**Hand-over after the visit: powered left hand**

The customer makes arm prostheses and sells them through limb-fitting clinics. They want a myoelectric left hand for adults with a forearm stump. It comes on a table base, so a clinic can show it and train the wearer. Later the same hand is screwed to the forearm socket. They expect 100 a year.

**Use**
- Fist, key grip and three-finger pinch, changed under power; the other hand may be busy.
- Carries 1.5 kg in the grip. Takes 15 N on the pad of a straight finger, and 15 N on the thumb's pad from above or from the side.
- Closes empty within 1.5 s.
- Holds a grip without current. With a dead battery the wearer must still get free.
- A knock on the back of a finger does no damage.
- Dry indoor use with sweat and dust; never rinsed.
- 500 grips in a 10-hour day on one charge.
- Clinics change a finger with hand tools, without opening the hand.

**Size and mass**
- Up to 220 mm from wrist face to fingertip and 95 mm across the knuckles.
- Base up to 120 mm across and 75 mm high.
- 720 g complete with base and battery.

**Has to fit**
- Sockets: oval face 65 x 53 mm, four M3 screws on 40 x 14 mm, 16 mm pilot hole, 13 mm cable opening 17 mm behind the centre.
- Their two skin electrodes: 7.4 V, one four-pole GX12 plug.
- Mains adapter: 9 to 20 V, 5.5 x 2.1 mm barrel. Nobody may be wired to it while it charges.

**Money**
Works cost under EUR 2,500, with all tooling paid off in the first year.

**Their shop**
Lathe, CNC mills, sheet laser, press brake, welding bench, resin and powder printers, and a small rubber press. Moulders, foundries, platers, heat treaters, gear cutters, spring makers and board assemblers are within reach.

# The design

## What the grip asks of each joint

1.5 kg over four fingers is 3.7 N each. I take it 30 mm beyond the middle joint, with a 40 mm first segment. The second segment is coupled to the first and starts 1.4 times as fast, so the arm counts as 70 + 1.4 x 30 = 112 mm: **0.41 N m at the knuckle**. The 15 N push, 40 mm beyond the joint, gives 15 x (80 + 1.4 x 40) = 2.0 N m. The thumb takes one finger's share.

## Where six drives and a battery fit

| Choice | Option | Outcome |
|---|---|---|
| Finger motors | One in each finger | Motor and screw are 68 mm long, the first segment 40. Out |
| | One motor and a balance beam | Saves three motors, 36 g, but a pinch needs latches for the other fingers. Out |
| | Four side by side in the palm | 12 mm motors at 20 mm pitch; 84 mm across the knuckles. **Chosen** |
| Pull | Cord on a 3 mm radius drum | 32 mN m gives 11 N; 68 N is needed. Out |
| | Worm wheel in the knuckle | Locks, but a knocked finger can't fold. Out |
| | Screw, nut and drag link | 73 N, and it locks. **Chosen** |
| Battery | In the palm | The drives leave 16 mm above the wrist plate; the pack is 18 thick. Out |
| | In the base | **Chosen**: a cone 108 across and 68 high |

The thumb has two drives, since a key grip and a pinch need it in different places.

## A screw that pulls and locks

The cost aim settles the motor: a standard 6 V, 75:1 brushed gearmotor, 127 mN m at stall, not a coreless one. I rate it at a quarter of stall, 32 mN m. A Tr 4 x 1 thread in grease (friction 0.15) takes 0.44 mN m per newton, so the nut pulls 73 N. On the 6 mm lever that is 0.44 N m, and about 0.41 after the spring and the lug's friction. The link pulls 6 mm off the axis of the 12 mm nut, and at the same friction the tilt costs 2 x 0.15 x 6 / 12 = 0.15 of the link's pull, which leaves about 0.36 N m; that is to be tested. The lead angle of 5° is below the friction angle of 9°, so the grip holds at no current.

The spindle's hub lies between two thrust ball bearings (830 N static), which keeps the pull out of the gearbox. A bronze nut runs in an 8 mm bore of the chassis; its 5 mm lug in a 5.2 mm slot stops it turning.

| Axis | Needed, N m | Rated / peak, N m | Structure |
|---|---|---|---|
| Each finger | 0.41 | 0.41 / 1.38 | 15 N puts up to 340 N in the drag link; it parts at about 760 |
| Thumb flexion | 3.7 N x 94 mm = 0.35 | 0.40 / 1.3 | 15 N from above puts about 220 N on the nut; bearing 830 |
| Thumb swing | 3.7 N x 82 mm = 0.30 | 0.25 / 0.84 | Clutch slips at 1.5 |

The swing and, with the nuts' tilt, the fingers move that load only above their rating, in short bursts. The screws and the worm, with a lead angle of 4.8°, then hold it.

## Knocks, and what opens a finger

The drive only pulls a finger shut. The link has a 9.6 mm slot for the nut's pin, longer than the 9.1 mm stroke, so a knocked finger folds right down. A torsion spring opens it: 21 N mm straight, 40 shut. A waist of 0.9 x 1.5 mm makes the link the part that breaks. At 15 N it sees 340 / 1.35 = 252 MPa.

Two flat rods, from a fixed pin behind the knuckle to a pin in front of the middle joint, bend and straighten the second segment without another spring.

## A thumb that gives way sideways

Flexion uses the same screw drive, in a metal guide inside the thumb. The nut pulls the tip, and a rod from tip to carrier makes the whole thumb follow. The swing is a worm and a 22-tooth wheel on a tolerance ring. The ring slips at 1.5 N m, which is 1.5 / 0.082 = 18 N on the pad. That protects the gear and frees a pinch without power.

## One hundred a year: no injection moulds

A EUR 5,000 mould would add EUR 50 to each hand in the first year, and there are fourteen plastic shapes. They are printed. Silicone needs only small pressing moulds.

| Pieces | Material | Process, and what it asks |
|---|---|---|
| Cone, floor, shells, covers, finger segments, thumb carrier, body and tip | PA12 | Powder printing; pivots reamed, threads in inserts |
| Chassis, brackets, wrist plate, swing housing | 6061-T6 | Milled; bores in one set-up with their seats |
| Spine, motor cradle, motor plates, thumb guide | 7075-T6 | Milled; thin sections |
| Spindles, worm, thumb axles | 303 | Turned |
| Knuckle pins | 420 | Turned, hardened, ground |
| Nuts; bushes, arbors, swing hub, thrust pad; worm wheel | Phosphor bronze | Milled; turned; hobbed |
| Drag links | Hard phosphor bronze sheet | Laser-cut, lever hole reamed |
| Coupling rods, thumb rod and link | 301 | Laser-cut, pin holes reamed |
| Finger springs | Spring steel (music wire) | Coiled, zinc plated, baked |
| Sleeves, fingertips, pads | Silicone | Pressed |
| Control board | FR4 | Four layers |

Bought: gearmotors, bearings, tolerance ring, dowels, shims, screws, inserts, battery, charger, switch and connectors.

## Power and leads

500 grips take 500 x 5 motors x 0.4 A x 3.2 s = 0.9 Ah, and the electronics 0.08 A x 10 h = 0.8 Ah. A 7.4 V, 2.2 Ah pack covers both; the swing motor and the electrodes are still to be added. Current limits hold six stalled motors to about 6 A from the pack (estimate), behind a 7 A fuse. The switch changes both battery poles over between hand and charger.

Five motors have encoders. The thumb's flexion motor has only two wires, because they cross two moving joints; the board counts its current ripple. The wires are potted at each side and cross each joint in a free bow. Supply and electrode leads leave by a grommet in the wrist, and their plugs pass the 13 mm opening.

## Building it, and changing a finger

1. Pin each finger together with its rods, spring, link and nut.
2. Fit motors, bearings and spindles to the cradle. Screw the brackets to the chassis and the cradle under it, then tighten the spindles' set screws through holes in the chassis.
3. Add spine, board and palm shell.
4. Build thumb and swing gear on the wrist plate, bring them in from the front, plug in the leads and close the back.
5. Screw the hand to the cone, plug it in and add the floor with its battery.
6. Run the finger nuts on, push in the pins from the hand's edges and lock them. Pull on the covers.

A finger comes off the same way, with every shell in place.

## Check against the brief

The model does not yet have one change named below: the reserve cell with its button.

| Target | Verdict |
|---|---|
| Three grips under power | Six drives provide the movements; to be tested. How the electrodes' two signals choose a grip, with the other hand busy, is to be worked out |
| 1.5 kg | Met for holding: even on a 3.5 mm lever 0.41 N m is 117 of the link's 760 N, and the clutch bears 0.30 of 1.5 N m. Closing on the full load is missed at rated torque: the nuts' tilt leaves 0.36 of 0.41 N m, the lever falls to 3.5 mm late in the stroke, and the thumb's swing needs 0.30 N m of a rated 0.25. The motors' heating above their rating has to be worked out, then tested; if they get too hot, the hand needs stronger ones |
| 15 N on finger; thumb from above, from the side | Met: 340 of 760 N; 220 of 830 N; 1.23 of 1.5 N m. Each clutch's slip is to be measured |
| Closes in 1.5 s | To be tested: 9.1 mm at 6.8 mm/s is 1.33 s, about 1.4 against the spring, and the sleeves slow the index and middle fingers further |
| Holds without current | Met by calculation, at a friction of 0.15; to be tested |
| Free with a dead battery | Partly missed. A pinch or key grip opens by pushing the thumb aside; closed fingers stay shut, and the hand must be slid off a handle. Before release the hand must get a small reserve cell with a button that opens the fingers without the main pack, tested on a fist round a handle; it adds mass, and its size, circuit and room are to be worked out |
| Knock on a finger's back | An open finger gives way over its whole stroke; the blow on its stop is to be tested |
| Sweat and dust | To be tested; knuckles are open and there are no seals |
| 500 grips, 10 hours | 1.7 of 2.2 Ah, without swing and electrodes; to be tested |
| Finger changed from outside | Met with hand tools, but the hand must be switched on, since its motor runs the nut off; for the middle or ring finger, its outer neighbour comes off first |
| 220 long, 95 wide | Met: 199.5 and 84 |
| Base 120 x 75 | Met: 108 x 68 |
| 720 g | **Missed**: about 820 g estimated, 612 of it the hand. The metal frame and six drives are the price of separate fingers. Question to the customer, to be answered before frame parts are ordered: is this mass acceptable, with the reserve cell on top, or must frame and drives be laid out anew? |
| Socket face | Met for screws, pilot and cable; the ear under the thumb stands 9.4 mm outside the oval, and the customer must say whether the sockets leave room for it |
| Electrodes: 7.4 V, GX12 | Met on the base: four poles, fed from the 7.4 V pack. On the forearm the cone's battery, charger, switch and GX12 are missing; what the sockets hold instead is a question to the customer |
| Adapter, nobody wired to it | Barrel and voltage met. Isolation met by layout: both power poles are switched, and a thermistor lead tied to the cells would bypass the switch, so the pack's thermistor is insulated from them and has two leads of its own to the charger, through a two-pole plug. The isolation is to be measured in both positions of the switch; until then the adapter must be a medical one |
| EUR 2,500 | Not costed; parts, work and tooling over 100 hands must be added up before release. Printing, standard motors and shared drive parts serve it |

Other weak spots:
- With the palm down, the middle finger's weight asks about 19.5 of the spring's 21 N mm, so it may sag slightly. If it does, its sleeve must be made lighter.
- The spring's fatigue margin is about 1.1 at a million cycles, with its zinc plating counted (estimate). Samples must run that long; if they break, it needs more coils and a wider pocket.
- If a closed fist is torn open until a link parts, the nylon behind the knuckle comes near its shear strength. That segment is then checked too. Its shear has to be worked out before release; if it could go first, the link's waist must be narrower.

design.py (build123d, millimetres) builds the pieces and their assembly, and ends with product, the parts list, where each made piece names the folder of its shop programs. Its other words: bodies: what moves as one, the first standing still; joins: how the copies of a body hold; joints: a tree, each at 0 in the pose drawn; loops: pins that close a linkage; couples: gears, screws, belts and cables; springs: their two ends; cables: drawn only; order: each copy with the way it comes from, and how far; show: about six seconds of the product at work; yearly: how many are made in a year; spec: the ratings, loads, sizes and flows of such a product; drives: what moves each axis; tools: tool points with their payload. Part 1 of 4:

FILE: design.py
"""Myoelectric left hand with six drives, on the cone that holds its battery. The palm faces -y, the thumb is at -x."""

import math
from bisect import bisect
from functools import cache
from itertools import accumulate

from build123d import *


# ---- Cone
CONE_H = 68
CONE_SECTIONS = [(0, 54, 54), (34, 47, 44.5), (CONE_H, 33.5, 27)]  # height, half width, half depth
CONE_WALL, DECK = 2, 4.5
NOTCH_W, NOTCH_H, NOTCH_TURN = 11, 4, -8
FLOOR_Z, FLOOR_T, FLOOR_D, FLOOR_PCD = 5, 2.5, 99, 88
FLOOR_RECESS, BATTERY_WALL = (78, 1), 12
PANEL_LEAN = math.radians(22)
PANEL = Plane((0, 34, 37), x_dir=(-1, 0, 0), z_dir=(0, math.cos(PANEL_LEAN), math.sin(PANEL_LEAN)))
PANEL_W, PANEL_H, PANEL_T = 40, 40, 2
SWITCH_AT, SOCKET_AT, JACK_AT = (0, 10), (-9, -9), (10, -9)  # on the panel
SOCKET_HOLE, JACK_HOLE = 12.3, 8.3  # for a GX12 socket and a 5.5 x 2.1 jack
BATTERY, BATTERY_Y = (74, 18, 35), -8.5
PACK_PLUG, PACK_PLUG_AT = (5.2, 12, 20), (31, 12, 21)  # an MR30 pair, and the middle of its lower end
POWER_PLUG, POWER_PLUG_AT = (5.2, 10.2, 20.5), (-31, 12, 21)  # an XT30U pair on the hand's supply lead
SIGNAL_PLUG, SIGNAL_PLUG_AT = (4.2, 8, 11), (24.5, 24.5, 21)  # a four-pole PicoBlade pair on its electrode lead
SENSE_PLUG, SENSE_PLUG_AT = (4.2, 5.5, 11), (41.5, 5.5, 21)  # a two-pole PicoBlade pair for the battery's thermistor
PLUGS, HOLDER_WALL, HOLDER_H = [(PACK_PLUG, PACK_PLUG_AT), (POWER_PLUG, POWER_PLUG_AT), (SIGNAL_PLUG, SIGNAL_PLUG_AT), (SENSE_PLUG, SENSE_PLUG_AT)], 1.6, 7
CHARGER, CHARGER_Y, CHARGER_Z, CHARGER_HOLES = (32, 16, 1.2), -13, CONE_H - DECK - 2, (-13.5, 13.5)  # the module's board, on two bosses under the deck

# ---- Wrist
WRIST_T = 4
WRIST_Z = CONE_H + WRIST_T
WRIST_A, WRIST_B, WRIST_END_R = 32.5, 26.5, 23  # four-centre oval: half axes, radius of its ends
PILOT_D, PILOT_H = 16, 1.5
WRIST_HOLES = [(x, y) for x in (-20, 20) for y in (-7, 7)]  # M3, to the cone or a socket
CABLE_WAY, CABLE_WAY_D = (0, 17), 13  # the hand's two leads leave here; their plugs pass the opening in the cone's deck
GROMMET_HOLE, GROMMET_BORE, GROMMET_T, GROMMET_D, GROMMET_LIP = 8, 5, 1.5, 12, 1.8
WRIST_POCKET, WRIST_POCKET_AT, WRIST_POCKET_DEPTH = (29, 24, 6), (1.5, -9), 2.5  # saves weight

# ---- Fingers: knuckle axis at the origin, z along the finger, (y, z) pairs
PITCH = 20
INNER_Z, OUTER_Z = 172, 168  # knuckle heights
FINGERS = {"index": (-1.5 * PITCH, OUTER_Z, 40), "middle": (-0.5 * PITCH, INNER_Z, 40), "ring": (0.5 * PITCH, INNER_Z, 40), "little": (1.5 * PITCH, OUTER_Z, 37)}  # x, z, first segment
FLEX, OVERRUN = 85, 3  # range of a knuckle; the stops that a drive can reach lie this far outside its range
JOINT_PIN, LINK_PIN, BUSH_D = 3, 2.5, 4.5
PLAY, PIN_SLIP = 0.03, 0.02  # of a pin in its bush or link, and in a bracket
JOINT_SEAT, LINK_SEAT = JOINT_PIN - 0.04, LINK_PIN - 0.04  # holes that the pins are pressed into; the plain crank and nut pins are captive between walls
REAMED = 0.02  # what the reamer opens them by
BUSH_PRESS, BUSH_CHAMFER, PIVOT_LEAD = 0.07, 0.25, 0.3  # the bushes' knurl is drawn smooth
LEVER = (-6, 3.5)  # drag link's pin
ANCHOR = (5, 5)  # coupling rods' fixed pin
CRANK = (-5.5, 3.5)  # their moving pin, from the middle joint
ROOT_W, ROOT_R, HEEL_R, ROOT_REACH = 10.6, 5.5, 8.3, 17.2  # the first segment is narrow between the brackets
KNUCKLE_BUSH_D, KNUCKLE_BUSH_L = 5, ROOT_W + 0.2
FIRST_W, CHEEK_R = 15, 7.5
TONGUE_W, TONGUE_R, LOBE_R = 4.4, 6, 3
FORK_W = 7.4
MIDDLE_BUSH_L = FORK_W - 0.2  # it runs between the cheeks, in a tongue that is narrow only where the rods pass
ROD_T, ROD_X, LINK_T, BAR_W = 1, 3, 1.5, 4.4
# A drive only pulls its finger shut, and a spring opens it: a knock on its back folds it away, while the nut's pin runs up a slot in the drag link
FOLD_SLOT, FOLD_SLOT_W, LINK_SHANK = 9.6, 2.7, 2.4
FOLD_AT = (FOLD_SLOT + FOLD_SLOT_W - LINK_PIN - PLAY) / 2  # middle of the slot, from the nut's pin
FOLD_END, LINK_EYE = 1.7, 4.8  # metal beyond each end of the slot; width of the eye on the lever's pin
FUSE_W, FUSE_R, FUSE_AT = 0.9, 2.5, 6  # the link's waist, from the lever's pin: it parts at 760 N, before a thrust bearing (830 N) or a nylon eye does
SPRING_WIRE, SPRING_R, SPRING_PITCH, SPRING_COILS, SPRING_LEG = 0.7, 4, 0.71, 7, 6.5  # round the knuckle's bush
SPRING_PRELOAD, SPRING_ROOM = 95, SPRING_R + SPRING_WIRE / 2 + 0.3  # 21 N mm on the straight finger, 40 on the shut one
SPRING_POCKET_W = 6.8  # the coil grows as it is wound, and stays clear of the cheeks
ROD_TURN, ROD_RELIEF = 85, 4.8  # the rods have turned so far on the shut stop; radius of the hollow in their edge that then clears the coils
ARBOR_D, ARBOR_BORE, ARBOR_L = 6.8, KNUCKLE_BUSH_D + 0.2, SPRING_POCKET_W - 0.4  # a loose ring on the bush, which keeps the coils centred
SPRING_LEAN, SPRING_CRANK, SPRING_TAIL, SPRING_BEND = 30, 2.4, 4.5, 1.1  # the fixed leg: angle at which it leaves the coil, its step inward, its end, radius of its bends
SPRING_REACH = math.hypot(*ANCHOR) * math.sin(math.atan2(*ANCHOR) - math.radians(SPRING_LEAN)) + (LINK_PIN + SPRING_WIRE) / 2  # from the coil to the back of the anchor pin
SPRING_WRAP = 360 * SPRING_COILS + 90 + SPRING_LEAN
SHOULDER, SHOULDER_GAP = (6, -2.5), 0.2  # behind the middle joint; it takes a hard push on the straight finger off the rods
LONG_TIP, SHORT_TIP = 51, 46  # second segments without their covers
CAP_Z, PEG_Y, PEG_Z, PEG_D, PEG_REACH = 15.5, 1.5, 20, 3.6, 7.4
WAFFLE = 2  # pitch of the grip on the grey tips
SLEEVE_CLEAR, SLEEVE_DOME = 18, 9
SLEEVE_WALL, SLEEVE_THIN, SLEEVE_GRIP = 0.8, (23, 57), 0.25  # its wall over the middle joint, from and to; its stretch on each side
INDEX_CREASES, MIDDLE_CREASES, CREASE_R, CREASE_DEPTH = (31, 35.5, 56), (39.5, 43, 65.5), 1, 0.2
# Sleeves, from the knuckle. Rows: z, x from and to, y from and to, fullness, y of the widest line
INDEX_SKIN = [(16, -10.8, 9.4, -13, 10.6, 2.6, -1), (29, -11.2, 9.2, -12, 12, 2.7, 0), (41, -11, 9.2, -10.8, 12.4, 2.8, 0.5),
              (51, -10.8, 8.8, -9.4, 10.8, 2.7, 0.5), (61, -11.8, 8.2, -9.2, 10, 2.5, 0.5),
              (71, -12, 7, -10.2, 8.2, 2.3, -1), (80, -12.4, 5.8, -12, 5.8, 2.2, -3.1)]
MIDDLE_SKIN = [(20, -10.4, 10.4, -12.6, 11.5, 2.6, -0.5), (31, -10.6, 10.6, -12, 12.2, 2.7, 0), (41, -10.2, 10.4, -10.8, 12.5, 2.8, 0.5),
               (52, -9.6, 9.6, -9.4, 10.8, 2.7, 0.5), (63, -10, 9.4, -9.6, 10, 2.4, 0.3),
               (75, -9.4, 9.2, -10.6, 8.4, 2.3, -1.1), (86.5, -9, 8.8, -12.6, 5.4, 2.2, -3.6)]

# ---- Screw drive: gearbox face at the origin, z toward the finger
MOTOR_W, MOTOR_H, GEARBOX_L, CAN_L, ENCODER_BACK = 12, 10, 9, 15, 32  # N20 gearmotor
SHAFT_D, SHAFT_FLAT, SHAFT_L, MOTOR_BOSS, MOTOR_HOLES = 3, 2.5, 10, 4, 9
SOCKET_D, SOCKET_Z = SHAFT_D + 0.02, SHAFT_L + 0.1  # reamed for the motor's shaft
SCREW_D, LEAD = 4, 1  # trapezoidal thread Tr 4 x 1
THRUST_BORE, THRUST_D, THRUST_T = 5, 10, 4  # thrust ball bearing F5-10M
JOURNAL_D = THRUST_BORE - 0.02  # its shaft washer slips on
RACE_Z, END_PLAY = 2, 0.05  # the spindle's hub lies between two of them, so that no thrust reaches the gearbox
SHIM_T = 0.2  # a shim over the upper one is picked for that end play
NECK_Z, HUB_Z, HUB_TOP, JOURNAL_TOP, THREAD_Z, SPINDLE_TOP = 2.4, RACE_Z + END_PLAY + THRUST_T, 9.4, 12, 14, 36
HUB_D, HUB_SCREW_Z, HUB_SCREW_L, KEY_HOLE = 9, 7.7, 3, 2.4  # the set screw is tightened last, through a hole
RACE_TOP = HUB_TOP + THRUST_T + SHIM_T
SPINDLE_NECK = [(JOURNAL_D - 0.6, NECK_Z), (JOURNAL_D, NECK_Z + 0.3), (JOURNAL_D, HUB_Z), (HUB_D - 0.4, HUB_Z), (HUB_D, HUB_Z + 0.2)]  # diameter and z, from each end
SPINDLE_SHANK = [(SCREW_D - 1.4, SPINDLE_TOP), (SCREW_D, SPINDLE_TOP - 0.7), (SCREW_D, JOURNAL_TOP), (JOURNAL_D - 0.6, JOURNAL_TOP), (JOURNAL_D, JOURNAL_TOP - 0.3),
                 (JOURNAL_D, HUB_TOP), (HUB_D - 0.4, HUB_TOP), (HUB_D, HUB_TOP - 0.2)]
GUIDE_D, GUIDE_Z, NUT_PLAY = 8, 14.5, 0.05
NUT_L, NUT_TOP, NUT_CHAMFER = 12, 3, 0.3  # its pin lies that far from one end: the far one in the thumb, the near one in a finger
LUG_W, LUG_Y, LUG_END, CLEVIS_W, CLEVIS_Y = 5, -6, -8.8, 1.7, -2.7

# ---- Motor plate: carries the motor and the rear thrust bearing of each of the thumb's drives. Gearbox face at the origin
PLATE_T, BARREL_R, PLATE_EARS, PLATE_EAR_R = 2.5, 5.9, [(-7.6, -2.5), (7.6, -2.5)], 1.7
PLATE_SCREW, PLATE_TAP, EARS_END = 1.6, 4.2, 8.5  # its two screws go into ears that end there

# ---- Chassis and brackets
MOTOR_Z, CRADLE_T, MOTOR_PILOT = 120, 3, MOTOR_BOSS + 0.04  # reamed pilots and two dowels line the motors up with the guides
CHASSIS_Z, FLANGE_Z, CHASSIS_TOP, SEAT_Z = MOTOR_Z + CRADLE_T, 156, 159, 158.5
CHASSIS_W, CHASSIS_T, EARS_W, EARS_Z = 73, 13, 78, 146
HAND_W, FLANGE_T, FLANGE_R = 84, 27, 3
SLOT_W, SLOT_Y = 5.2, -12.2  # way of the nut's lug and the drag link
WINDOWS = [(-PITCH, 142, 9), (0, 141.5, 20), (PITCH, 142, 9)]  # x, z, height
WINDOW_W, WINDOW_R, SPINE_WINDOW_R = 8, 3.2, 4
NUT_PIN_Z = CHASSIS_TOP - NUT_L + NUT_TOP
INNER_W, OUTER_W = 9, 6.5
SEAT_W = INNER_W + 0.1  # of a bracket's seat
OUTER_X = (HAND_W - OUTER_W) / 2
BRACKETS_X = (-PITCH, 0, PITCH)
BRACKET_SCREW_Y = 10.3
BRACKET_SCREWS = [(x, y) for x in (-OUTER_X, *BRACKETS_X, OUTER_X) for y in (-BRACKET_SCREW_Y, BRACKET_SCREW_Y)]
BRACKET_LEAN, BRACKET_TOP, EDGE_R, OUTER_EDGE_R = 5.5, 12, 1.5, 3
BRACKET_BACK_R = {INNER_Z: 10, OUTER_Z: 7}
LOCK_TILT, LOCK_L, LOCK_REACH = 16, 12, 14.8  # the upper set screw slants down to its pin, which lies that deep
LOCK_PAST = {JOINT_PIN: 0, LINK_PIN: 0.5}  # how far a set screw's thread runs past the middle of its pin
# A finger is changed from outside. Its knuckle pin is drawn by a screw in its end, its anchor pin with pliers from the back, and its motor runs the nut off;
# the pins of the middle and ring fingers pass through the outer bracket, once the finger next to it is off
PIN_L, PULL_THREAD, PULL_TAP, PIN_WAY = 24, 1.6, 2.5, 0.2
BRACKET_TAP, CRADLE_TAP, SPINE_TAP, FOOT_TAP, BACK_TAP, AXLE_TAP = 6.2, 5.8, 7.5, 7, 6.5, 7  # depths of threads
RACE_BORE, LEAD_IN = THRUST_D + 0.05, 0.4
SHELL_SCREW_X, SHELL_SCREW_Z = 36.8, 150.5
SPINE_SCREWS = [(x, z) for x in (-PITCH, PITCH) for z in (133, 151)]
CRADLE_SCREWS, CRADLE_DOWELS = [(x, 2) for x in BRACKETS_X], [(x, -3.5) for x in (-PITCH, PITCH)]
DOWEL_L, DOWEL_DEPTH = 7, 4.5
CRADLE_LOW, CRADLE_FRONT, CRADLE_BACK, CRADLE_WALL = 109, -10.5, 6.4, (22.5, 4.2)  # its wall takes the palm's screws
RELIEF, MOTOR_SINK, MOTOR_SCREW_Z = 4.2, (1.8, 3.7), RACE_Z - 0.05  # room for a motor's screws; hole and countersink for ISO 7046 M1.6; top of its head
PALM_SCREWS = [(12.5, 112), (29, 117)]
CRADLE_WALL_AT = ((PALM_SCREWS[0][0] + PALM_SCREWS[1][0]) / 2, CRADLE_FRONT + CRADLE_WALL[1] / 2)

# ---- Spine and board
SPINE_Y, SPINE_T, SPINE_W, SPINE_TOP = CHASSIS_T / 2, 3.5, 49, 155
FOOT_X, FOOT_W, FOOT_Y, FOOT_H = 14, 14, 17, 10
FOOT_SCREWS = [(-11.5, 12), (11.5, 12)]
BACK_SCREWS = [(-17.5, 78), (17.5, 78)]
SPINE_WINDOWS = [(92, 28, 16), (122, 28, 14), (142, 22, 16)]  # z, width, height
BOARD_Y, BOARD_Z, BOARD_W, BOARD_H, BOARD_T = 12, 125, 48, 52, 1.2
BOARD_SCREWS = [(s * x, z) for x, z in ((13, 110), (20.5, 142)) for s in (-1, 1)]
POST_D, BOARD_CORNER, BOARD_HOLE = 5, 2, 2.2
SIDE_PLUGS = {"middle": (-1, 114.5), "index": (-1, 130.5), "ring": (1, 114.5), "little": (1, 130.5)}  # side and z of each finger's socket
LOWER_PLUGS = {"electrodes": -17, "thumb": -7.4, "supply": 2.5, "swing": 15.3}  # x of the sockets on the lower edge

# ---- Shells. Rows: z, x from and to, y from and to, fullness (back, front), y of the widest line
WALL, SEAM_Y = 1.6, 5
M2_HOLE, M2_HEAD_ROOM, M2_INSERT, M3_INSERT = 2.4, 4.6, 3, 4  # printed holes
PALM = [(WRIST_Z, -32.5, 32.5, -26.5, 26.5, (2, 2), 0), (80, -33.8, 33.6, -25, 26, (2.05, 2), 0), (88, -37, 37, -22.3, 25.1, (2.2, 2.1), 0),
        (95, -38.1, 38.1, -19.9, 24.3, (2.4, 2.35), 0), (104, -38.3, 38.3, -17.5, 23.5, (2.9, 3.1), 0),
        (117, -39.3, 39.3, -15.5, 23, (3.5, 4.5), 0), (140, -41, 41, -15.5, 22.5, (3.5, 5.5), 0), (155, -42, 42, -15.5, 20, (3.8, 6), 0), (168, -42, 42, -15.5, 15.5, (5, 6), 0)]
RIM = [(-45, 156.5), (-34, 157), (-23, 159), (-17, 162), (-2, 162.5), (2, 161.5), (17, 162), (23, 159), (45, 159)]  # top edge of the palm shell, x and z
BACK_RIM = [(-45, 158), (-34, 161), (-20, 163), (-14, 165), (14, 165), (20, 163), (34, 161), (45, 158)]
PAD_SEAT, PAD_FRONT = -15.7, -18.4
PAD = [(-36, 155.5), (-20, 158.3), (-16.5, 160.2), (-1, 161.2), (3, 159.8), (17, 160.6), (21, 158.8), (37, 158), (32.3, 122.7), (17.5, 119.2),
       (4.5, 117.3), (-10, 120.3), (-17, 122.7), (-27, 128), (-33.8, 128.5)]
RIB_CENTRE, RIB_PITCH, RIBS = (-10, 120.5), 2.85, 18
PAD_SCREWS, PAD_SCREW_Y = [(-28, 151.5), (29, 152.5)], PAD_SEAT - 1.5  # their heads stop on the inserts, so the pad is not crushed
PAD_PEGS = [(-20, 133), (20, 128)]
LID_W, LID_H, LID_Z, LID_SEAT, LID_TOP = 56, 50, 127, 19.5, 23  # service cover
LID_SCREWS = [(x, LID_Z + z) for x in (-23.5, 23.5) for z in (-20.5, 20.5)]
LID_SCREW_Y, HEAD_SUNK = 2, 0.09  # mouth of the countersinks over the seat; how far an M2 head lies below it
HEEL_LUG = [(35, -4), (39, -4), (39, 1.5), (35.4, 1.5)]
HEEL_SEAM, SEAM_W, SEAM_DEPTH = [(26.4, 84), (26.9, 103), (29.5, 115.5)], 0.8, 0.5  # runs up the heel of the palm to its outer screw, x and z
THUMB_LEAD, LEAD_HOLE, LEAD_SLIT = (-19, 98), 2.3, 1.2  # x and z where the thumb's wires enter the palm; they slide up a slit into their hole
RECESS_Y, GEAR_GAP_X = -8.8, -16.5
RECESS_PLAN = [(-50, RECESS_Y), (-15, RECESS_Y), (-1, -14), (4, -34), (-50, -34)]
RECESS_FRONT = [(-50, 86.5), (8, 86.5), (8, 114.5), (-10, 119), (-17, 121.3), (-26, 126.3), (-50, 126.3)]

# ---- Thumb swing
SWING = (-30, -15)
SWUNG, SWING_RANGE = 19, (-10, 70)  # outward from straight ahead
MODULE, TEETH, BACKLASH, WORM_D, WHEEL_W = 0.7, 22, 0.08, 8.4, 5
WORM_LEAD, HELIX = math.pi * MODULE, math.degrees(math.atan(MODULE / WORM_D))
WHEEL_PHASE = (90 + SWUNG) % (360 / TEETH)  # a tooth points at the worm
WORM_Y, WORM_Z, SWING_MOTOR_X = SWING[1] + (MODULE * TEETH + WORM_D) / 2, 78, -12
WORM_THREAD, WORM_TO, BEARING_Z, WORM_END = 13.5, 21.5, 22, 25.3  # from the gearbox face
NEAR_BEARING, FAR_BEARING, BEARING_W, BEARING_GRIP = (6, 10), (3, 7), 3, 0.005  # an MR106 and a 683 carry the worm in one bore of the housing
THRUST_PAD, PAD_SHIM = (6, 1.5), 0.5  # a thrust bearing takes the worm's push toward the motor, this bronze pad the other; its shim is picked for the end play
WORM_SCREW_L = 2
WORM_MESH = SWING_MOTOR_X - SWING[0]  # where a gap of the worm faces the wheel
WORM_TIP, WORM_ROOT, WORM_HUB, WORM_SHOULDER = WORM_D + 2 * MODULE, WORM_D - 2.5 * MODULE, 5.9, 6.6
WORM_COLLAR = [*SPINDLE_NECK[:3], (WORM_HUB, HUB_Z), (WORM_HUB, HUB_TOP - 0.3), *[(NEAR_BEARING[0] + BEARING_GRIP, HUB_TOP + z) for z in (0, BEARING_W)],
               (WORM_SHOULDER, HUB_TOP + BEARING_W), (WORM_SHOULDER, WORM_THREAD), (WORM_TIP, WORM_THREAD)]  # diameter and z, from each end
WORM_JOURNAL = [(2.4, WORM_END), *[(FAR_BEARING[0] + BEARING_GRIP, z) for z in (WORM_END - 0.3, BEARING_Z)], (4.2, BEARING_Z), (4.2, WORM_TO), (WORM_TIP, WORM_TO)]
WORM_BORE = [(NEAR_BEARING[1], BEARING_Z - 0.2), (FAR_BEARING[1], WORM_END - 0.1), (FAR_BEARING[1] - 0.2, WORM_END + 0.5),
             (THRUST_PAD[0] + 0.1, WORM_END + THRUST_PAD[1] + PAD_SHIM)]  # diameter, and where it ends
WHEEL_ROOM, GUARD_D = MODULE * (TEETH + 2) + 0.6, 20  # the wheel's pocket and the wall round it
CASE_FLOOR, CASE_TOP, CASE_W, CASE_R = 75, 83.8, 12, 2.1  # the housing's base, and the block on it that holds the worm
CASE_END, CASE_EARS = SWING_MOTOR_X - PLATE_T, PLATE_EARS[1][0] + PLATE_EAR_R
CLUTCH_BORE, CLUTCH_D, CLUTCH_GRIP = 8, 9.5, 0.04  # shaft and bore of the tolerance ring on which the wheel slips at 1.5 N m
WHEEL_HUB, WHEEL_FLATS, FLATS_L, FLATS_Z, HUB_FOOT, HUB_END = 11, 7, 7.5, 85, CASE_FLOOR + 0.05, 92.5
HUB_ROOM = WHEEL_HUB + 0.8
HUB_PROFILE = [(CLUTCH_BORE - 2 * LEAD_IN, HUB_FOOT), (CLUTCH_BORE, HUB_FOOT + LEAD_IN), (CLUTCH_BORE, WORM_Z + WHEEL_W / 2), (WHEEL_HUB, WORM_Z + WHEEL_W / 2)]  # diameter and z
BOLT_HEAD_ROOM, BOLT_SUNK, BOLT_EAR = 7.5, 2.1, 7  # in the wrist plate: counterbore, its depth, and radius of the ear
COVER_TOP, BOLT_D, BOLT_L, BOLT_THREAD = 84.7, 4, 50, 6  # the bolt's tapped end is drawn up against the cradle's ear, on a screw that is tight in the ear
SWING_COVER = [(-46.5, -19), (CASE_END, -19), (CASE_END, WORM_Y + CASE_EARS), (-21.4, WORM_Y + CASE_EARS), (-23.2, 8), (-33, 8), (-41.5, -1)]
SWING_SCREWS, SWING_DOWEL = [(-27.2, 5.4), (-17.3, -15.2)], (-23.2, 4.9)  # the bolt and this dowel locate the housing
CASE_SCREWS = [(-42, -15.5), (-32.3, 5.2)]  # of the white cover
EAR_R, EAR_SCREW = 5.5, 2.5
STOP, STOP_AT, STOP_Z = (4, 3.6), (0, 4.1), 114  # a post under the ear, from the swing axis; it stands in a gap of the carrier's hub and is both stops
FOOT_D, FOOT_L, ARM_BACK, ARM_FRONT, ARM_TOP = 16, 11, 3.5, 5.5, 116.7  # of the carrier
KEYWAY, KEYWAY_R = (WHEEL_FLATS + 0.05, WHEEL_HUB + 0.4), 1.6  # its milled socket on the hub's flats

# ---- Thumb: flexion axis at the origin, z along the thumb, -y its gripping side
THUMB_SIDE, THUMB_OUT, THUMB_Z, THUMB_RAISED, THUMB_FLEX = 19, 16, 113, 32, 60
THUMB_W, THUMB_FORK, THUMB_NOSE = 28, 22.4, 21.2
TIP_AXIS = (13, 55)
THUMB_ANCHOR, TIP_LEVER = (7.4, 4.2), (-7.4, 4.2)
THUMB_MOTOR, THUMB_REAR, THUMB_LINK = (18.5, 13), -11, 15
LEAD_WAY = [(19, -11.5, 108.3), (19, 1.5, 115.5)]  # of the motor's wires, through the carrier's dome
LEAD_GROOVE, LEAD_BORE = [(14.5, 2.9, 109.5), (6.5, 3.1, 105.5)], 2.4  # and down the back of its arm to the swing axis
THUMB_ROD_X, ANCHOR_LOBE = 1.8, (14, 2.9)  # the rod's plane; width and radius of the carrier's lobe, which is centred on it
CARRIER_NECK_W, CARRIER_NECK_R, CARRIER_BLEND_R = 12, 4.7, 3  # the carrier's neck: width, half depth and blend into the arm
THUMB_STOP_W = 10  # of the body's stop on the carrier's lobe
# The drive is a unit in a metal guide, which slides into the body from the front and hangs on the tip's axle and a dowel. From the gearbox face
GUIDE_AXLE, GUIDE_DOWEL = (TIP_AXIS[0] - THUMB_MOTOR[0], TIP_AXIS[1] - THUMB_MOTOR[1]), (-7.25, 11)
GUIDE_EYE, GUIDE_END, GUIDE_ROOM, SLOT_R = 3.8, 37, 0.3, 1.05
THUMB_LINK_BOW, LEVER_X = 0.8, (-6, 8)  # the link bows round the tip's axle; sides of the tip's lever
AXLE_D, AXLE_L, AXLE_PRESS = 4.5, THUMB_W + 0.3, 0.05
CHEEK_HOLE, CARRIER_HOLE, EYE_HOLE = AXLE_D + 0.12, BOLT_D + 0.05, AXLE_D + 0.1  # running fits
COVER_SCREWS, COVER_T, COVER_SEAT = [(-9.3, 17), (9.3, 17)], 4.5, THUMB_REAR - 2
THUMB_HULL = [(THUMB_REAR - COVER_T, -13, 13, -14, 25.8, (3.2, 6), 8), (0, -14, 14, -14, 26.3, (3.2, 6), 8), (14, -14, 14, -14, 26.3, (3, 6), 8),
              (32, -13.2, 13.2, -14, 26.3, (2.8, 6), 8), (48, -12, 12, -14, 26, (2.8, 6), 8), (66, -11.5, 11.5, -14, 25.5, (3, 6), 8)]
THUMB_HUMP = [(9, -11, 11, -2, 22, 2.3, 10), (26, -10.6, 10.6, -1, 22, 2.3, 10), (50, -9.6, 9.6, 4.5, 22, 2.6, 11)]
TIP_HEAD = [(-13, -12, 12, -19, 4, (3.2, 3.5), -7), (-6, -13.4, 13.4, -19, 4, (3.4, 3.2), -6), (4, -12.8, 12.8, -13.5, 4, (3.6, 2.8), -4.5), (15.5, -11.5, 11.5, -8, 3, (3.5, 2.5), -2.5)]
TIP_SLANT = math.radians(35)
TIP_FACE = Plane((0, -7, 19), x_dir=(1, 0, 0), z_dir=(0, -math.cos(TIP_SLANT), math.sin(TIP_SLANT)))
THUMB_PAD, THUMB_PAD_T, THUMB_PLUG = (20.5, 23.5), 1.5, (11, 12, 1.1)

# ---- Main switch, as sold
ROCKER_SWITCH_L = 21  # rim length, in front of the panel
ROCKER_SWITCH_W = 15  # rim width
ROCKER_SWITCH_RIM = 2  # rim thickness
ROCKER_SWITCH_CUT_L = 19.2  # cut-out length
ROCKER_SWITCH_CUT_W = 13  # cut-out width
ROCKER_SWITCH_PANEL_MIN = 0.8  # thinnest panel
ROCKER_SWITCH_PANEL_MAX = 2.5  # thickest panel
ROCKER_SWITCH_DEPTH = 12.5  # body depth behind the panel's front, without the tabs
ROCKER_SWITCH_TILT = 10  # tilt of the rocker to either side
ROCKER_SWITCH_TAB_W = 4.8  # width of the push-on tabs
ROCKER_SWITCH_TAB_L = 7.5  # length of the tabs
ROCKER_SWITCH_TABS = [[x, y] for x in (-7, 0, 7) for y in (-3.3, 3.3)]  # tabs' places, x and y

PITCHES = {1.6: 0.35, 2: 0.4, 2.5: 0.45, 3: 0.5}  # ISO metric coarse
UPRIGHT = Plane((0, 0, 0), x_dir=(0, 0, 1), z_dir=(0, 1, 0))  # lofts run along z
STANDING, HANGING = (Align.CENTER, Align.CENTER, Align.MIN), (Align.CENTER, Align.CENTER, Align.MAX)
X, Y, Z = Vector(1, 0, 0), Vector(0, 1, 0), Vector(0, 0, 1)


# ---------------------------------------------------------------- Lofts and features

def section(x, y0, y1, z0, z1, n, mid, slope, side):
    """The outline across X at x: y0 to y1 wide at height mid, z0 to z1 high. n: 2 an ellipse, 3 full, 6 nearly square; (above, below) if they differ. Both halves lean
    in from mid by slope, the draft."""
    y, half, edges = (y0 + y1) / 2, (y1 - y0) / 2, []
    for high, power in zip((z1 - mid, z0 - mid), n if isinstance(n, tuple) else (n, n)):
        if abs(high) < 1e-6:
            edges.append(Edge.make_line((x, y1, mid), (x, y0, mid)))
            continue
        lean = min(slope * abs(high), 0.6 * half)
        turns = [k * math.pi / 400 for k in range(401)]
        rise = [abs(math.sin(t)) ** (2 / power) if 0 < k < 400 else 0 for k, t in enumerate(turns)]
        fine = [Vector(x, y + (half - lean * r) * math.copysign(abs(math.cos(t)) ** (2 / power), math.cos(t)), mid + high * r) for t, r in zip(turns, rise)]
        run = [0, *accumulate((b - a).length for a, b in zip(fine, fine[1:]))]
        spots = [(bisect(run, s := run[-1] * k / 12) - 1, s) for k in range(1, 12)]
        points = [fine[0], *(fine[i] + (fine[i + 1] - fine[i]) * ((s - run[i]) / (run[i + 1] - run[i])) for i, s in spots), fine[-1]]
        ways = [Vector(0, -lean, way * high).normalized() * (run[-1] / 12) for way in (1, -1)]
        edges.append(Edge.make_spline(points, ways, parameters=list(range(13)), scale=False))
    return Wire([edges[side < 0], Edge.make_line((x, y0, mid), (x, y1, mid))] if side else edges)


def rounded(s, depth, how):
    """Rows that close the end s over depth: a "dome", a barrel about "y" or "z" (which narrows at its tip, for draft), or "flat" with an edge of that radius."""
    x, y0, y1, z0, z1, n, mid = s
    y, out = (y0 + y1) / 2, []
    for f in (0.12, 0.2, 0.3, 0.4, 0.5, 0.6, 0.7, 0.8, 0.87, 0.93, 0.97, 0.99, 1):
        fy, fz = {"dome": (f, f), "y": (1, f), "z": (f, 1 - (1 - f) ** 4 * 1.3), "flat": (1, 1)}[how]
        edge = abs(depth) * (1 - f) * (how == "flat")
        out.append((x + depth * (1 - math.sqrt(1 - f * f)), y + (y0 - y) * fy + edge, y + (y1 - y) * fy - edge, mid + (z0 - mid) * fz + edge, mid + (z1 - mid) * fz - edge, n, mid))
    return out


def even(rows):
    """Rows at even steps, on curves that pass through the given ones and never overshoot them: a loft through uneven sections bulges."""
    flat = [(*r[:5], *(r[5] if isinstance(r[5], tuple) else (r[5], r[5])), r[6]) for r in rows]
    steps = [math.hypot(b[0] - a[0], max(abs(v - u) for u, v in zip(a[1:5], b[1:5]))) for a, b in zip(flat, flat[1:])]
    rates = [[(v - u) / h for u, v in zip(a, b)] for a, b, h in zip(flat, flat[1:], steps)]
    slopes = [rates[0], *([2 * p * q / (p + q) if p * q > 0 else 0 for p, q in zip(a, b)] for a, b in zip(rates, rates[1:])), rates[-1]]
    out, count = [], 24
    for i in range(count):
        s, k = i * sum(steps) / (count - 1), 0
        while k < len(steps) - 1 and s > steps[k]:
            s, k = s - steps[k], k + 1
        t, h = s / steps[k], steps[k]
        r = [(1 + 2 * t) * (1 - t) ** 2 * a + t * (1 - t) ** 2 * h * p + t * t * (3 - 2 * t) * b + t * t * (t - 1) * h * q for a, b, p, q in zip(flat[k], flat[k + 1], slopes[k], slopes[k + 1])]
        out.append((*r[:5], (r[5], r[6]), r[7]))
    return out


def laid(rows, wall, start, end, past):
    rows = [(*r[:5], r[5] if len(r) > 5 else 2.5, r[6] if len(r) > 6 else (r[3] + r[4]) / 2) for r in rows]
    if wall:
        slope = lambda k, i: (rows[min(k + 1, len(rows) - 1)][i] - rows[max(k - 1, 0)][i]) / (rows[min(k + 1, len(rows) - 1)][0] - rows[max(k - 1, 0)][0])
        rows = [(r[0], *(r[i] + wall * math.hypot(1, slope(k, i)) * (1 if i % 2 else -1) for i in range(1, 5)), *r[5:]) for k, r in enumerate(rows)]
    for way, how in ((1, start), (-1, end)):
        first, rest = (rows[0], rows[1:]) if way > 0 else (rows[-1], rows[-2::-1])
        first = (first[0] + way * (wall if how else -past * bool(wall)), *first[1:])
        rows = ((rounded(first, way * max(how[0] - wall, 1), how[1]) if how else [first]) + rest)[::way]
    return even(rows)


def body(rows, wall=0.0, start=None, end=None, side=0, past=1.0, draft=1.5, at=Plane.XY):
    """A smooth solid along X through rows (x, y0, y1, z0, z1, n, mid); n and mid may be left off; mid = z0 (a flat bottom) is for solid bodies with square or dome ends only.
    start, end: (depth, "dome", "y", "z" or "flat") closes that end inside the first or last x, round or with an edge radius, and the next row lies further in than
    depth; None cuts it square and leaves it open.
    With wall: the room inside, which runs past an open end. side: 1 or -1 gives only what lies above or below mid; a room then reaches 1 past it, so that a half shell
    is the one less the other. at: where X, Y and Z lie."""
    rows = [(*r[:6], r[6] - side * bool(wall)) for r in laid(rows, wall, start, end, past)]
    near = [(rows[max(k - 1, 0)], rows[min(k + 1, len(rows) - 1)]) for k in range(len(rows))]
    steep = [min(math.hypot(1, max(abs(b[1] - a[1]), abs(b[2] - a[2])) / (b[0] - a[0])), 4) for a, b in near]
    return Solid.make_loft([at * section(*r, math.tan(math.radians(draft)) * s, side) for r, s in zip(rows, steep)])


def limb(rows, **ends):
    """A lofted body along z."""
    return body(rows, draft=0, at=UPRIGHT, **ends)


def domed(rows, depth):
    """Rows with a dome of that depth beyond the last, which leans as they do."""
    (low, a0, a1, *_, before), (z, x0, x1, y0, y1, n, mid) = rows[-2:]
    x, half, lean = (x0 + x1) / 2, (x1 - x0) / 2, [(b - a) / (z - low) for a, b in (((a0 + a1) / 2, (x0 + x1) / 2), (before, mid))]
    out = list(rows)
    for angle in range(12, 85, 12):
        f, rise = math.cos(math.radians(angle)), depth * math.sin(math.radians(angle))
        cx, cy = x + lean[0] * rise, mid + lean[1] * rise
        out.append((z + rise, cx - f * half, cx + f * half, cy + f * (y0 - mid), cy + f * (y1 - mid), 2 + f * (n - 2), cy))
    return out


def facing(point, way):
    """A place whose z axis points that way."""
    return Plane(point, z_dir=way).location


def plus(a, b):
    return (a[0] + b[0], a[1] + b[1])


def polar(radius, angle):
    """(y, z) at that angle from z toward y."""
    return (radius * math.sin(math.radians(angle)), radius * math.cos(math.radians(angle)))


def prism(plane, corners, start, end, radius=0):
    """A polygon with round corners, between two offsets of its plane."""
    with BuildPart() as solid:
        with BuildSketch(plane.offset(start)) as outline:
            Polygon(*corners, align=None)
            if radius:
                fillet(outline.vertices(), radius)
        extrude(amount=end - start, dir=plane.z_dir)
    return solid.part


def block(xs, ys, zs):
    """A box between these limits."""
    return Solid.make_box(*(abs(b - a) for a, b in (xs, ys, zs)), Plane([min(limits) for limits in (xs, ys, zs)]))


def rod(point, way, diameter, length):
    return Solid.make_cylinder(diameter / 2, length, Plane(point, z_dir=way))


def across(yz, diameter, x0=-50, x1=50):
    """A cylinder along x."""
    return rod((x0, *yz), X, diameter, x1 - x0)


def pivot(yz, diameter, width):
    """A bore along x through that width, with a lead-in at each face."""
    mouth = [(0, width / 2 + 1), (diameter + 2 * PIVOT_LEAD, width / 2 + 1), (diameter + 2 * PIVOT_LEAD, width / 2), (diameter, width / 2 - PIVOT_LEAD)]
    return turned(*mouth, *[(d, -x) for d, x in mouth[::-1]]).moved(facing((0, *yz), X))


def turned(*profile):
    """A solid of revolution about z, from (diameter, z) points."""
    with BuildPart() as solid:
        with BuildSketch(Plane.XZ):
            Polygon(*[(d / 2, z) for d, z in profile], align=None)
        revolve(axis=Axis.Z)
    return solid.part


def drilled(d, depth):
    """Depth of the core hole under a thread."""
    return round(depth + 1.7 * PITCHES[d], 1)


def tapped(point, way, d, depth):
    """A blind tapped hole with its core hole and the drill's point."""
    core, deep = d - PITCHES[d], drilled(d, depth)
    return turned((0, -1), (d, -1), (d, depth), (core, depth), (core, deep), (0, deep + 0.3 * core)).moved(facing(point, way))


def blind_bore(d, depth):
    """A reamed hole along z, with its drill's point."""
    core = round(d - 0.2, 1)
    return turned((0, 0), (d, 0), (d, depth), (core, depth), (core, depth + 0.5), (0, depth + 0.5 + 0.18 * core))


def sunk_sizes(d):
    """Clearance hole and countersink for an ISO 10642 screw."""
    return round(d + (0.4 if d > 2 else 0.3), 2), round(2.24 * d + 0.1, 2)


def sunk(point, way, d, length):
    hole, head = sunk_sizes(d)
    return turned((0, -3), (head, -3), (head, 0), (hole, (head - hole) / 2), (hole, length), (0, length)).moved(facing(point, way))


def hull(*discs):
    """The outline round some discs, each (centre, radius), given counter-clockwise."""
    with BuildSketch() as outline:
        corners = []
        for (a, ra), (b, rb) in zip(discs, discs[1:] + discs[:1]):
            out = math.atan2(b[1] - a[1], b[0] - a[0]) - math.acos((ra - rb) / math.dist(a, b))
            corners += [(c[0] + r * math.cos(out), c[1] + r * math.sin(out)) for c, r in ((a, ra), (b, rb))]
        Polygon(*corners, align=None)
        for centre, radius in discs:
            with Locations(centre):
                Circle(radius)
    return outline.sketch


# ---------------------------------------------------------------- Cone

def cone_body(inset, low, high):
    with BuildPart() as cone:
        for z, a, b in CONE_SECTIONS:
            with BuildSketch(Plane.XY.offset(z)):
                Ellipse(a - inset + 0.01, b - inset)
        loft()
        add(block((-60, 60), (-60, 60), (low, high)), mode=Mode.INTERSECT)
    return cone.part


def panel_niche(grow):
    w, h = PANEL_W / 2 + grow, PANEL_H / 2 + grow
    return prism(PANEL, [(-w, -h), (w, -h), (w, h), (-w, h)], -grow, 20, 5 + grow)


def floor_screws():
    return [place.position for place in PolarLocations(FLOOR_PCD / 2, 4, start_angle=45).local_locations]

def make_cone():
    with BuildPart() as room:
        add(cone_body(CONE_WALL, -1, CONE_H - DECK))
        add(panel_niche(PANEL_T), mode=Mode.SUBTRACT)
        for at in floor_screws():  # bosses for the floor
            with Locations(Location((at.X * 1.1, at.Y * 1.1, FLOOR_Z + FLOOR_T), (0, 0, math.degrees(math.atan2(at.Y, at.X))))):
                Box(17, 8, 30, align=STANDING, mode=Mode.SUBTRACT)
        add([rod((x, CHARGER_Y, CHARGER_Z), Z, 6.5, 4) for x in CHARGER_HOLES], mode=Mode.SUBTRACT)  # bosses for the charger
        for (thick, wide, long), at in PLUGS:  # holders of the plugs' upper halves
            with Locations(Vector(at) + Z * (long - 1)):
                Box(thick + 2 * HOLDER_WALL, wide + 2 * HOLDER_WALL, HOLDER_H, align=HANGING, mode=Mode.SUBTRACT)
                Box(20, 3, HOLDER_H, align=(Align.MIN if at[0] > 0 else Align.MAX, Align.CENTER, Align.MAX), mode=Mode.SUBTRACT)
    with BuildPart() as cone:
        add(cone_body(0, -1, CONE_H + 1))
        add(room.part, mode=Mode.SUBTRACT)
        add(panel_niche(0), mode=Mode.SUBTRACT)
        for (thick, wide, long), at in PLUGS:
            with Locations(at):
                Box(thick + 0.1, wide + 0.1, long, align=STANDING, mode=Mode.SUBTRACT)
        add([rod((x, CHARGER_Y, CHARGER_Z), Z, M2_INSERT, 5.5) for x in CHARGER_HOLES], mode=Mode.SUBTRACT)
        for turn in (NOTCH_TURN, NOTCH_TURN + 90):  # notches for leads
            with BuildSketch(Plane.YZ.rotated((0, 0, turn))):
                Ellipse(NOTCH_W / 2, NOTCH_H)
            extrude(amount=60, both=True, mode=Mode.SUBTRACT)
        with BuildSketch(PANEL):
            with Locations(SWITCH_AT):
                Rectangle(ROCKER_SWITCH_CUT_L + 0.2, ROCKER_SWITCH_CUT_W)
            with Locations(SOCKET_AT):
                Circle(SOCKET_HOLE / 2)
            with Locations(JACK_AT):
                Circle(JACK_HOLE / 2)
        extrude(amount=-PANEL_T - 0.5, mode=Mode.SUBTRACT)
        with BuildSketch(Plane.XY.offset(CONE_H)):
            with Locations(*WRIST_HOLES):
                Circle(3.4 / 2)
            with Locations(CABLE_WAY):
                Circle(CABLE_WAY_D / 2)
        extrude(amount=-DECK - 0.5, mode=Mode.SUBTRACT)
        add(turned((0, CONE_H - PILOT_H - 0.4), (PILOT_D + 0.3, CONE_H - PILOT_H - 0.4), (PILOT_D + 0.3, CONE_H - 0.5), (PILOT_D + 1.3, CONE_H), (0, CONE_H)), mode=Mode.SUBTRACT)
        add([rod(at + Z * (FLOOR_Z + FLOOR_T), Z, M3_INSERT, 7) for at in floor_screws()], mode=Mode.SUBTRACT)
    return cone.part


def make_cone_floor():
    with BuildPart() as floor:
        Cylinder(FLOOR_D / 2, FLOOR_T, align=STANDING)
        chamfer(floor.edges().filter_by(GeomType.CIRCLE), 0.6)
        with BuildSketch(Plane.XY.offset(FLOOR_T)):  # battery pocket
            with Locations((0, BATTERY_Y)):
                RectangleRounded(BATTERY[0] + 5, BATTERY[1] + 6, 2.5)
                Rectangle(BATTERY[0] + 1, BATTERY[1] + 2, mode=Mode.SUBTRACT)
        extrude(amount=BATTERY_WALL)
        Cylinder(FLOOR_RECESS[0] / 2, FLOOR_RECESS[1], align=STANDING, mode=Mode.SUBTRACT)
        add([sunk(at, Z, 3, FLOOR_T) for at in floor_screws()], mode=Mode.SUBTRACT)
    return floor.part


# ---------------------------------------------------------------- Frame

def wrist_outline():
    """The wrist's oval of four arcs, with the ear under the thumb."""
    c = WRIST_A - WRIST_END_R
    flank = (c * c + WRIST_B ** 2 - WRIST_END_R ** 2) / (2 * (WRIST_B - WRIST_END_R))
    meet = Vector(c, 0) + Vector(c, flank - WRIST_B).normalized() * WRIST_END_R
    with BuildSketch() as outline:
        with BuildLine():
            for s in (1, -1):
                ThreePointArc((s * meet.X, -meet.Y), (s * WRIST_A, 0), (s * meet.X, meet.Y))
                ThreePointArc((-meet.X, s * meet.Y), (0, s * WRIST_B), (meet.X, s * meet.Y))
        make_face()
        before = outline.vertices()
        with Locations(SWING):
            Circle(BOLT_EAR)
        fillet([v for v in outline.vertices() if abs(math.dist((v.X, v.Y), SWING) - BOLT_EAR) < 1e-3 and v not in before], 4)
    return outline.sketch


def wrist_pocket():
    with BuildSketch() as pocket:
        with Locations(WRIST_POCKET_AT):
            RectangleRounded(*WRIST_POCKET)
    return pocket.sketch


def make_wrist_plate():
    with BuildPart() as plate:
        extrude(wrist_outline(), amount=WRIST_T, dir=Z)
        add(turned((0, 0), (PILOT_D, 0), (PILOT_D, LEAD_IN - PILOT_H), (PILOT_D - 2 * LEAD_IN, -PILOT_H), (0, -PILOT_H)))
        with BuildSketch():
            for places, d in ((WRIST_HOLES, 3), (SWING_SCREWS, 2.5), ([CABLE_WAY], GROMMET_HOLE), ([SWING], BOLT_D), ([SWING_DOWEL], LINK_SEAT + REAMED)):
                with Locations(*places):
                    Circle(d / 2)
        extrude(amount=WRIST_T, mode=Mode.SUBTRACT)
        extrude(Pos(0, 0, WRIST_T) * wrist_pocket(), amount=WRIST_POCKET_DEPTH, dir=-Z, mode=Mode.SUBTRACT)
        add(rod((*SWING, 0), Z, BOLT_HEAD_ROOM, BOLT_SUNK), mode=Mode.SUBTRACT)  # head of the swing bolt
        add(rod((*CABLE_WAY, 0), Z, CABLE_WAY_D, WRIST_T - GROMMET_T), mode=Mode.SUBTRACT)  # lower lip of the grommet
        add([sunk((*at, 0), Z, 3, WRIST_T) for at in FOOT_SCREWS], mode=Mode.SUBTRACT)
    return plate.part


def spine_outline():
    foot, top = FOOT_X + FOOT_W / 2, SPINE_W / 2
    with BuildSketch() as outline:
        Polygon((-foot, WRIST_Z), (foot, WRIST_Z), (foot, 98), (top, 106), (top, SPINE_TOP), (-top, SPINE_TOP), (-top, 106), (-foot, 98), align=None)
        fillet(outline.vertices().filter_by(lambda v: v.Y > WRIST_Z + 1), 4)
    return outline.sketch


def make_spine():
    back = SPINE_Y + SPINE_T
    with BuildPart() as spine:
        extrude(Plane.XZ.offset(-back) * spine_outline(), amount=SPINE_T, dir=-Y)
        for s in (-1, 1):
            add(block((s * FOOT_X - FOOT_W / 2, s * FOOT_X + FOOT_W / 2), (back, FOOT_Y), (WRIST_Z, WRIST_Z + FOOT_H)))
        add([rod((x, back, z), Y, POST_D, BOARD_Y - back) for x, z in BOARD_SCREWS])
        with BuildSketch(Plane.XZ):
            for z, width, height in SPINE_WINDOWS:
                with Locations((0, z)):
                    RectangleRounded(width, height, SPINE_WINDOW_R)
            with Locations(*BOARD_SCREWS):
                Circle(2 / 2)
        extrude(amount=-BOARD_Y, mode=Mode.SUBTRACT)
        add([sunk((x, back, z), -Y, 3, SPINE_T) for x, z in SPINE_SCREWS], mode=Mode.SUBTRACT)
        add([tapped((*at, WRIST_Z), Z, 3, FOOT_TAP) for at in FOOT_SCREWS], mode=Mode.SUBTRACT)
        add([tapped((x, FOOT_Y, z), -Y, 2, BACK_TAP) for x, z in BACK_SCREWS], mode=Mode.SUBTRACT)
    return spine.part


def guide_slot(x):
    """Leads a nut's lug and its drag link."""
    with BuildSketch() as slot:
        with Locations((x, SLOT_Y)):
            RectangleRounded(SLOT_W, -SLOT_Y + 1, 2.55, align=(Align.CENTER, Align.MIN))
    return slot.sketch


def make_chassis():
    """Four nut guides and bearing seats under the flange that carries the brackets."""
    floor, seat, half = MOTOR_Z + GUIDE_Z, MOTOR_Z + RACE_TOP, CHASSIS_T / 2
    with BuildPart() as chassis:
        add([block((-w / 2, w / 2), (-half, half), (z, FLANGE_Z)) for w, z in ((CHASSIS_W, CHASSIS_Z), (EARS_W, EARS_Z))])
        with BuildSketch(Plane.XY.offset(FLANGE_Z)):
            RectangleRounded(HAND_W, FLANGE_T, FLANGE_R)
        extrude(amount=CHASSIS_TOP - FLANGE_Z)
        with BuildSketch(Plane.XY.offset(SEAT_Z)):  # seats that locate the brackets
            with Locations(*[(x, 0) for x in (-2 * PITCH, *BRACKETS_X, 2 * PITCH)]):
                Rectangle(SEAT_W, FLANGE_T + 2)
        extrude(amount=2, mode=Mode.SUBTRACT)
        for x, _, _ in FINGERS.values():
            with Locations((x, 0, 0)):
                add(turned((0, CHASSIS_Z), (RACE_BORE + 2 * LEAD_IN, CHASSIS_Z), (RACE_BORE, CHASSIS_Z + LEAD_IN), (RACE_BORE, seat), (GUIDE_D, seat),
                           (GUIDE_D, CHASSIS_TOP - LEAD_IN), (GUIDE_D + 2 * LEAD_IN, CHASSIS_TOP), (0, CHASSIS_TOP)), mode=Mode.SUBTRACT)
            add(rod((x, 0, MOTOR_Z + HUB_SCREW_Z), Y, KEY_HOLE, half), mode=Mode.SUBTRACT)
            extrude(Pos(0, 0, floor) * guide_slot(x), amount=CHASSIS_TOP - floor, dir=Z, mode=Mode.SUBTRACT)
        with BuildSketch(Plane.XZ):
            for x, z, height in WINDOWS:
                with Locations((x, z)):
                    RectangleRounded(WINDOW_W, height, WINDOW_R)
            with Locations((-SHELL_SCREW_X, SHELL_SCREW_Z), (SHELL_SCREW_X, SHELL_SCREW_Z)):
                Circle(2 / 2)
        extrude(amount=half, both=True, mode=Mode.SUBTRACT)
        add([sunk((*at, FLANGE_Z), Z, 2.5, 4) for at in BRACKET_SCREWS], mode=Mode.SUBTRACT)
        add([tapped((x, half, z), -Y, 3, SPINE_TAP) for x, z in SPINE_SCREWS], mode=Mode.SUBTRACT)
        add([tapped((*at, CHASSIS_Z), Z, 3, CRADLE_TAP) for at in CRADLE_SCREWS], mode=Mode.SUBTRACT)
        add([blind_bore(LINK_SEAT + REAMED, DOWEL_DEPTH).moved(Pos(*at, CHASSIS_Z)) for at in CRADLE_DOWELS], mode=Mode.SUBTRACT)
    return chassis.part


def bracket_outline(knuckle):
    """Side view of a bracket, (y, z) from its seat."""
    k, half = knuckle - SEAT_Z, FLANGE_T / 2
    with BuildSketch() as outline:
        Polygon((-half, 0), (half, 0), (half, k - 4), (7.5, k + BRACKET_TOP), (BRACKET_LEAN - half, k + BRACKET_TOP), (-half, k + 1), align=None)
        fillet(outline.vertices().filter_by(lambda v: 1 < v.Y < k + 2), 10)
        front, back = outline.vertices().group_by(Axis.Y)[-1].sort_by(Axis.X)
        fillet(back, BRACKET_BACK_R[knuckle])
        fillet(outline.vertices().sort_by_distance(front)[0], 6)
    return outline.sketch


def lock_screws(knuckle):
    """For each set screw of a bracket: the centre of its pin, the way out to the front, the pin's diameter and the distance to the face."""
    tilt = math.radians(LOCK_TILT)
    return [(Vector(0, 0, knuckle - SEAT_Z), -Y, JOINT_PIN, FLANGE_T / 2), (Vector(0, ANCHOR[0], knuckle - SEAT_Z + ANCHOR[1]), Vector(0, -math.cos(tilt), math.sin(tilt)), LINK_PIN, LOCK_REACH)]


def bracket_pins(knuckles):
    return [((y, z - SEAT_Z + dz), d) for z in knuckles for (y, dz), d in (((0, 0), JOINT_PIN), (ANCHOR, LINK_PIN))]


def bracket(width, knuckles, radii):
    with BuildPart() as part:
        extrude(Plane.YZ * bracket_outline(knuckles[0]), amount=width / 2, both=True)
        for side, radius in zip((0, -1), radii):
            fillet([e for e in part.faces().sort_by(Axis.X)[side].edges() if e.center().Z > 0.1], radius)
        add([pivot(at, d + PIN_SLIP, width) for at, d in bracket_pins(knuckles)], mode=Mode.SUBTRACT)
        for pin, out, d, reach in lock_screws(knuckles[0]):
            add(tapped(pin + out * (reach + 0.5), -out, 3, reach + 0.5 + LOCK_PAST[d]), mode=Mode.SUBTRACT)
        add([tapped((0, y, 0), Z, 2.5, BRACKET_TAP) for y in (-BRACKET_SCREW_Y, BRACKET_SCREW_Y)], mode=Mode.SUBTRACT)
    return part.part


def make_inner_bracket():
    return bracket(INNER_W, (INNER_Z, OUTER_Z), (EDGE_R, EDGE_R))


def make_index_bracket():
    with BuildPart() as part:
        add(bracket(OUTER_W, (OUTER_Z,), (OUTER_EDGE_R, EDGE_R)))
        add([across(at, d + PIN_WAY) for at, d in bracket_pins((INNER_Z,))], mode=Mode.SUBTRACT)  # ways out for the inner finger's pins
    return part.part


def make_little_bracket():
    with BuildPart() as part:
        add(mirror(make_index_bracket(), Plane.YZ, mode=Mode.PRIVATE))
    return part.part


def cradle_outline():
    (x, y), w, front = SWING, CHASSIS_W / 2, -CHASSIS_T / 2
    left, right = (CRADLE_WALL_AT[0] + s * (CRADLE_WALL[0] / 2 + 0.5) for s in (-1, 1))
    with BuildSketch() as outline:
        with BuildLine():
            Polyline((x + EAR_R, y), (x + EAR_R, front), (left, front), (left, CRADLE_FRONT), (right, CRADLE_FRONT), (w, -5), (w, CRADLE_BACK), (-w, CRADLE_BACK), (-w, 0), (x - EAR_R, y))
            ThreePointArc((x - EAR_R, y), (x, y - EAR_R), (x + EAR_R, y))
        make_face()
        fillet(outline.vertices().filter_by(lambda v: abs(v.Y - front) < 0.01), 3.5)
    return outline.sketch


def make_motor_cradle():
    """Carries the four finger motors and their lower thrust bearings under the chassis; its ear holds the top of the swing bolt."""
    floor, (hole, head) = MOTOR_Z + RACE_Z, MOTOR_SINK
    with BuildPart() as cradle:
        extrude(Pos(0, 0, MOTOR_Z) * cradle_outline(), amount=CRADLE_T, dir=Z)
        for at, size, low in ((CRADLE_WALL_AT, CRADLE_WALL, CRADLE_LOW), (plus(SWING, STOP_AT), STOP, STOP_Z)):
            with Locations((*at, low)):
                Box(*size, MOTOR_Z - low, align=STANDING)
        with Locations(*[(x, 0, floor) for x, _, _ in FINGERS.values()]):
            Cylinder(RACE_BORE / 2, CRADLE_T, align=STANDING, mode=Mode.SUBTRACT)
            Hole(MOTOR_PILOT / 2)
            with GridLocations(0, MOTOR_HOLES, 1, 2):
                CounterSinkHole(hole / 2, head / 2, CRADLE_T, 90)
        with BuildSketch(Plane.XY.offset(floor)):
            with Locations(*[(x, 0) for x, _, _ in FINGERS.values()]):
                RectangleRounded(RELIEF, 2 * (CRADLE_BACK + 3), 2)
        extrude(amount=CRADLE_T, mode=Mode.SUBTRACT)
        for places, d in ((CRADLE_SCREWS, 3.4), (CRADLE_DOWELS, LINK_PIN + PLAY), ([SWING], EAR_SCREW)):
            add([rod((*at, MOTOR_Z), Z, d, CRADLE_T) for at in places], mode=Mode.SUBTRACT)
        add([rod((x, CRADLE_FRONT, z), Y, 2, CRADLE_WALL[1]) for x, z in PALM_SCREWS], mode=Mode.SUBTRACT)
    return cradle.part


def make_control_board():
    with BuildPart() as board:
        with BuildSketch():
            RectangleRounded(BOARD_W, BOARD_H, BOARD_CORNER)
            with Locations(*[(-x, z - BOARD_Z) for x, z in BOARD_SCREWS]):
                Circle(BOARD_HOLE / 2, mode=Mode.SUBTRACT)
        extrude(amount=BOARD_T)
    return board.part


# ---------------------------------------------------------------- Shells and pad

def thumb_recess(grow):
    with BuildPart() as recess:
        with BuildSketch(Plane.XY.offset(WRIST_Z)) as plan:
            Polygon(*RECESS_PLAN, align=None)
            fillet(plan.vertices(), 6)
            offset(amount=grow) if grow else None
        extrude(amount=70, dir=Z)
        with BuildSketch(Plane.XZ) as front:
            Polygon(*RECESS_FRONT, align=None)
            fillet(front.vertices(), 4)
            offset(amount=grow) if grow else None
        extrude(amount=40, dir=-Y, mode=Mode.INTERSECT)
    return recess.part


@cache
def hand_shell():
    """Both shells as one, with their bosses."""
    half, (x0, z0) = CHASSIS_T / 2, (SHELL_SCREW_X, SHELL_SCREW_Z)
    with BuildPart() as room:
        add(limb(PALM, wall=WALL))
        add(thumb_recess(WALL), mode=Mode.SUBTRACT)
        add(rod((-x0, -half, z0), -Y, 6.5, 12), mode=Mode.SUBTRACT)
        add([rod((x, half, z0), Y, 6.5, 16) for x in (-x0, x0)], mode=Mode.SUBTRACT)
        add([rod((x, FOOT_Y, z), Y, 7, 12) for x, z in BACK_SCREWS], mode=Mode.SUBTRACT)
        add([rod((x, CRADLE_FRONT, z), -Y, 7, 12) for x, z in PALM_SCREWS], mode=Mode.SUBTRACT)
        add([rod((x, -10.4, z), -Y, 6, 8) for x, z in PAD_SCREWS + PAD_PEGS], mode=Mode.SUBTRACT)
        add([rod((x, LID_SEAT - 4, z), Y, 6.5, 8) for x, z in LID_SCREWS], mode=Mode.SUBTRACT)
        add(block((-LID_W / 2 - 1, LID_W / 2 + 1), (LID_SEAT - WALL, 30), (LID_Z - LID_H / 2 - 1.5, LID_Z + LID_H / 2 + 1.5)), mode=Mode.SUBTRACT)
    with BuildPart() as shell:
        add(limb(PALM))
        add(prism(Plane.XZ, PAD, 10, -PAD_SEAT, 1.5))  # plinth of the pad
        add(room.part, mode=Mode.SUBTRACT)
        add(block((-50, 50), (-FLANGE_T / 2 - 0.3, FLANGE_T / 2 + 0.3), (FLANGE_Z - 0.3, 180)), mode=Mode.SUBTRACT)
    return shell.part
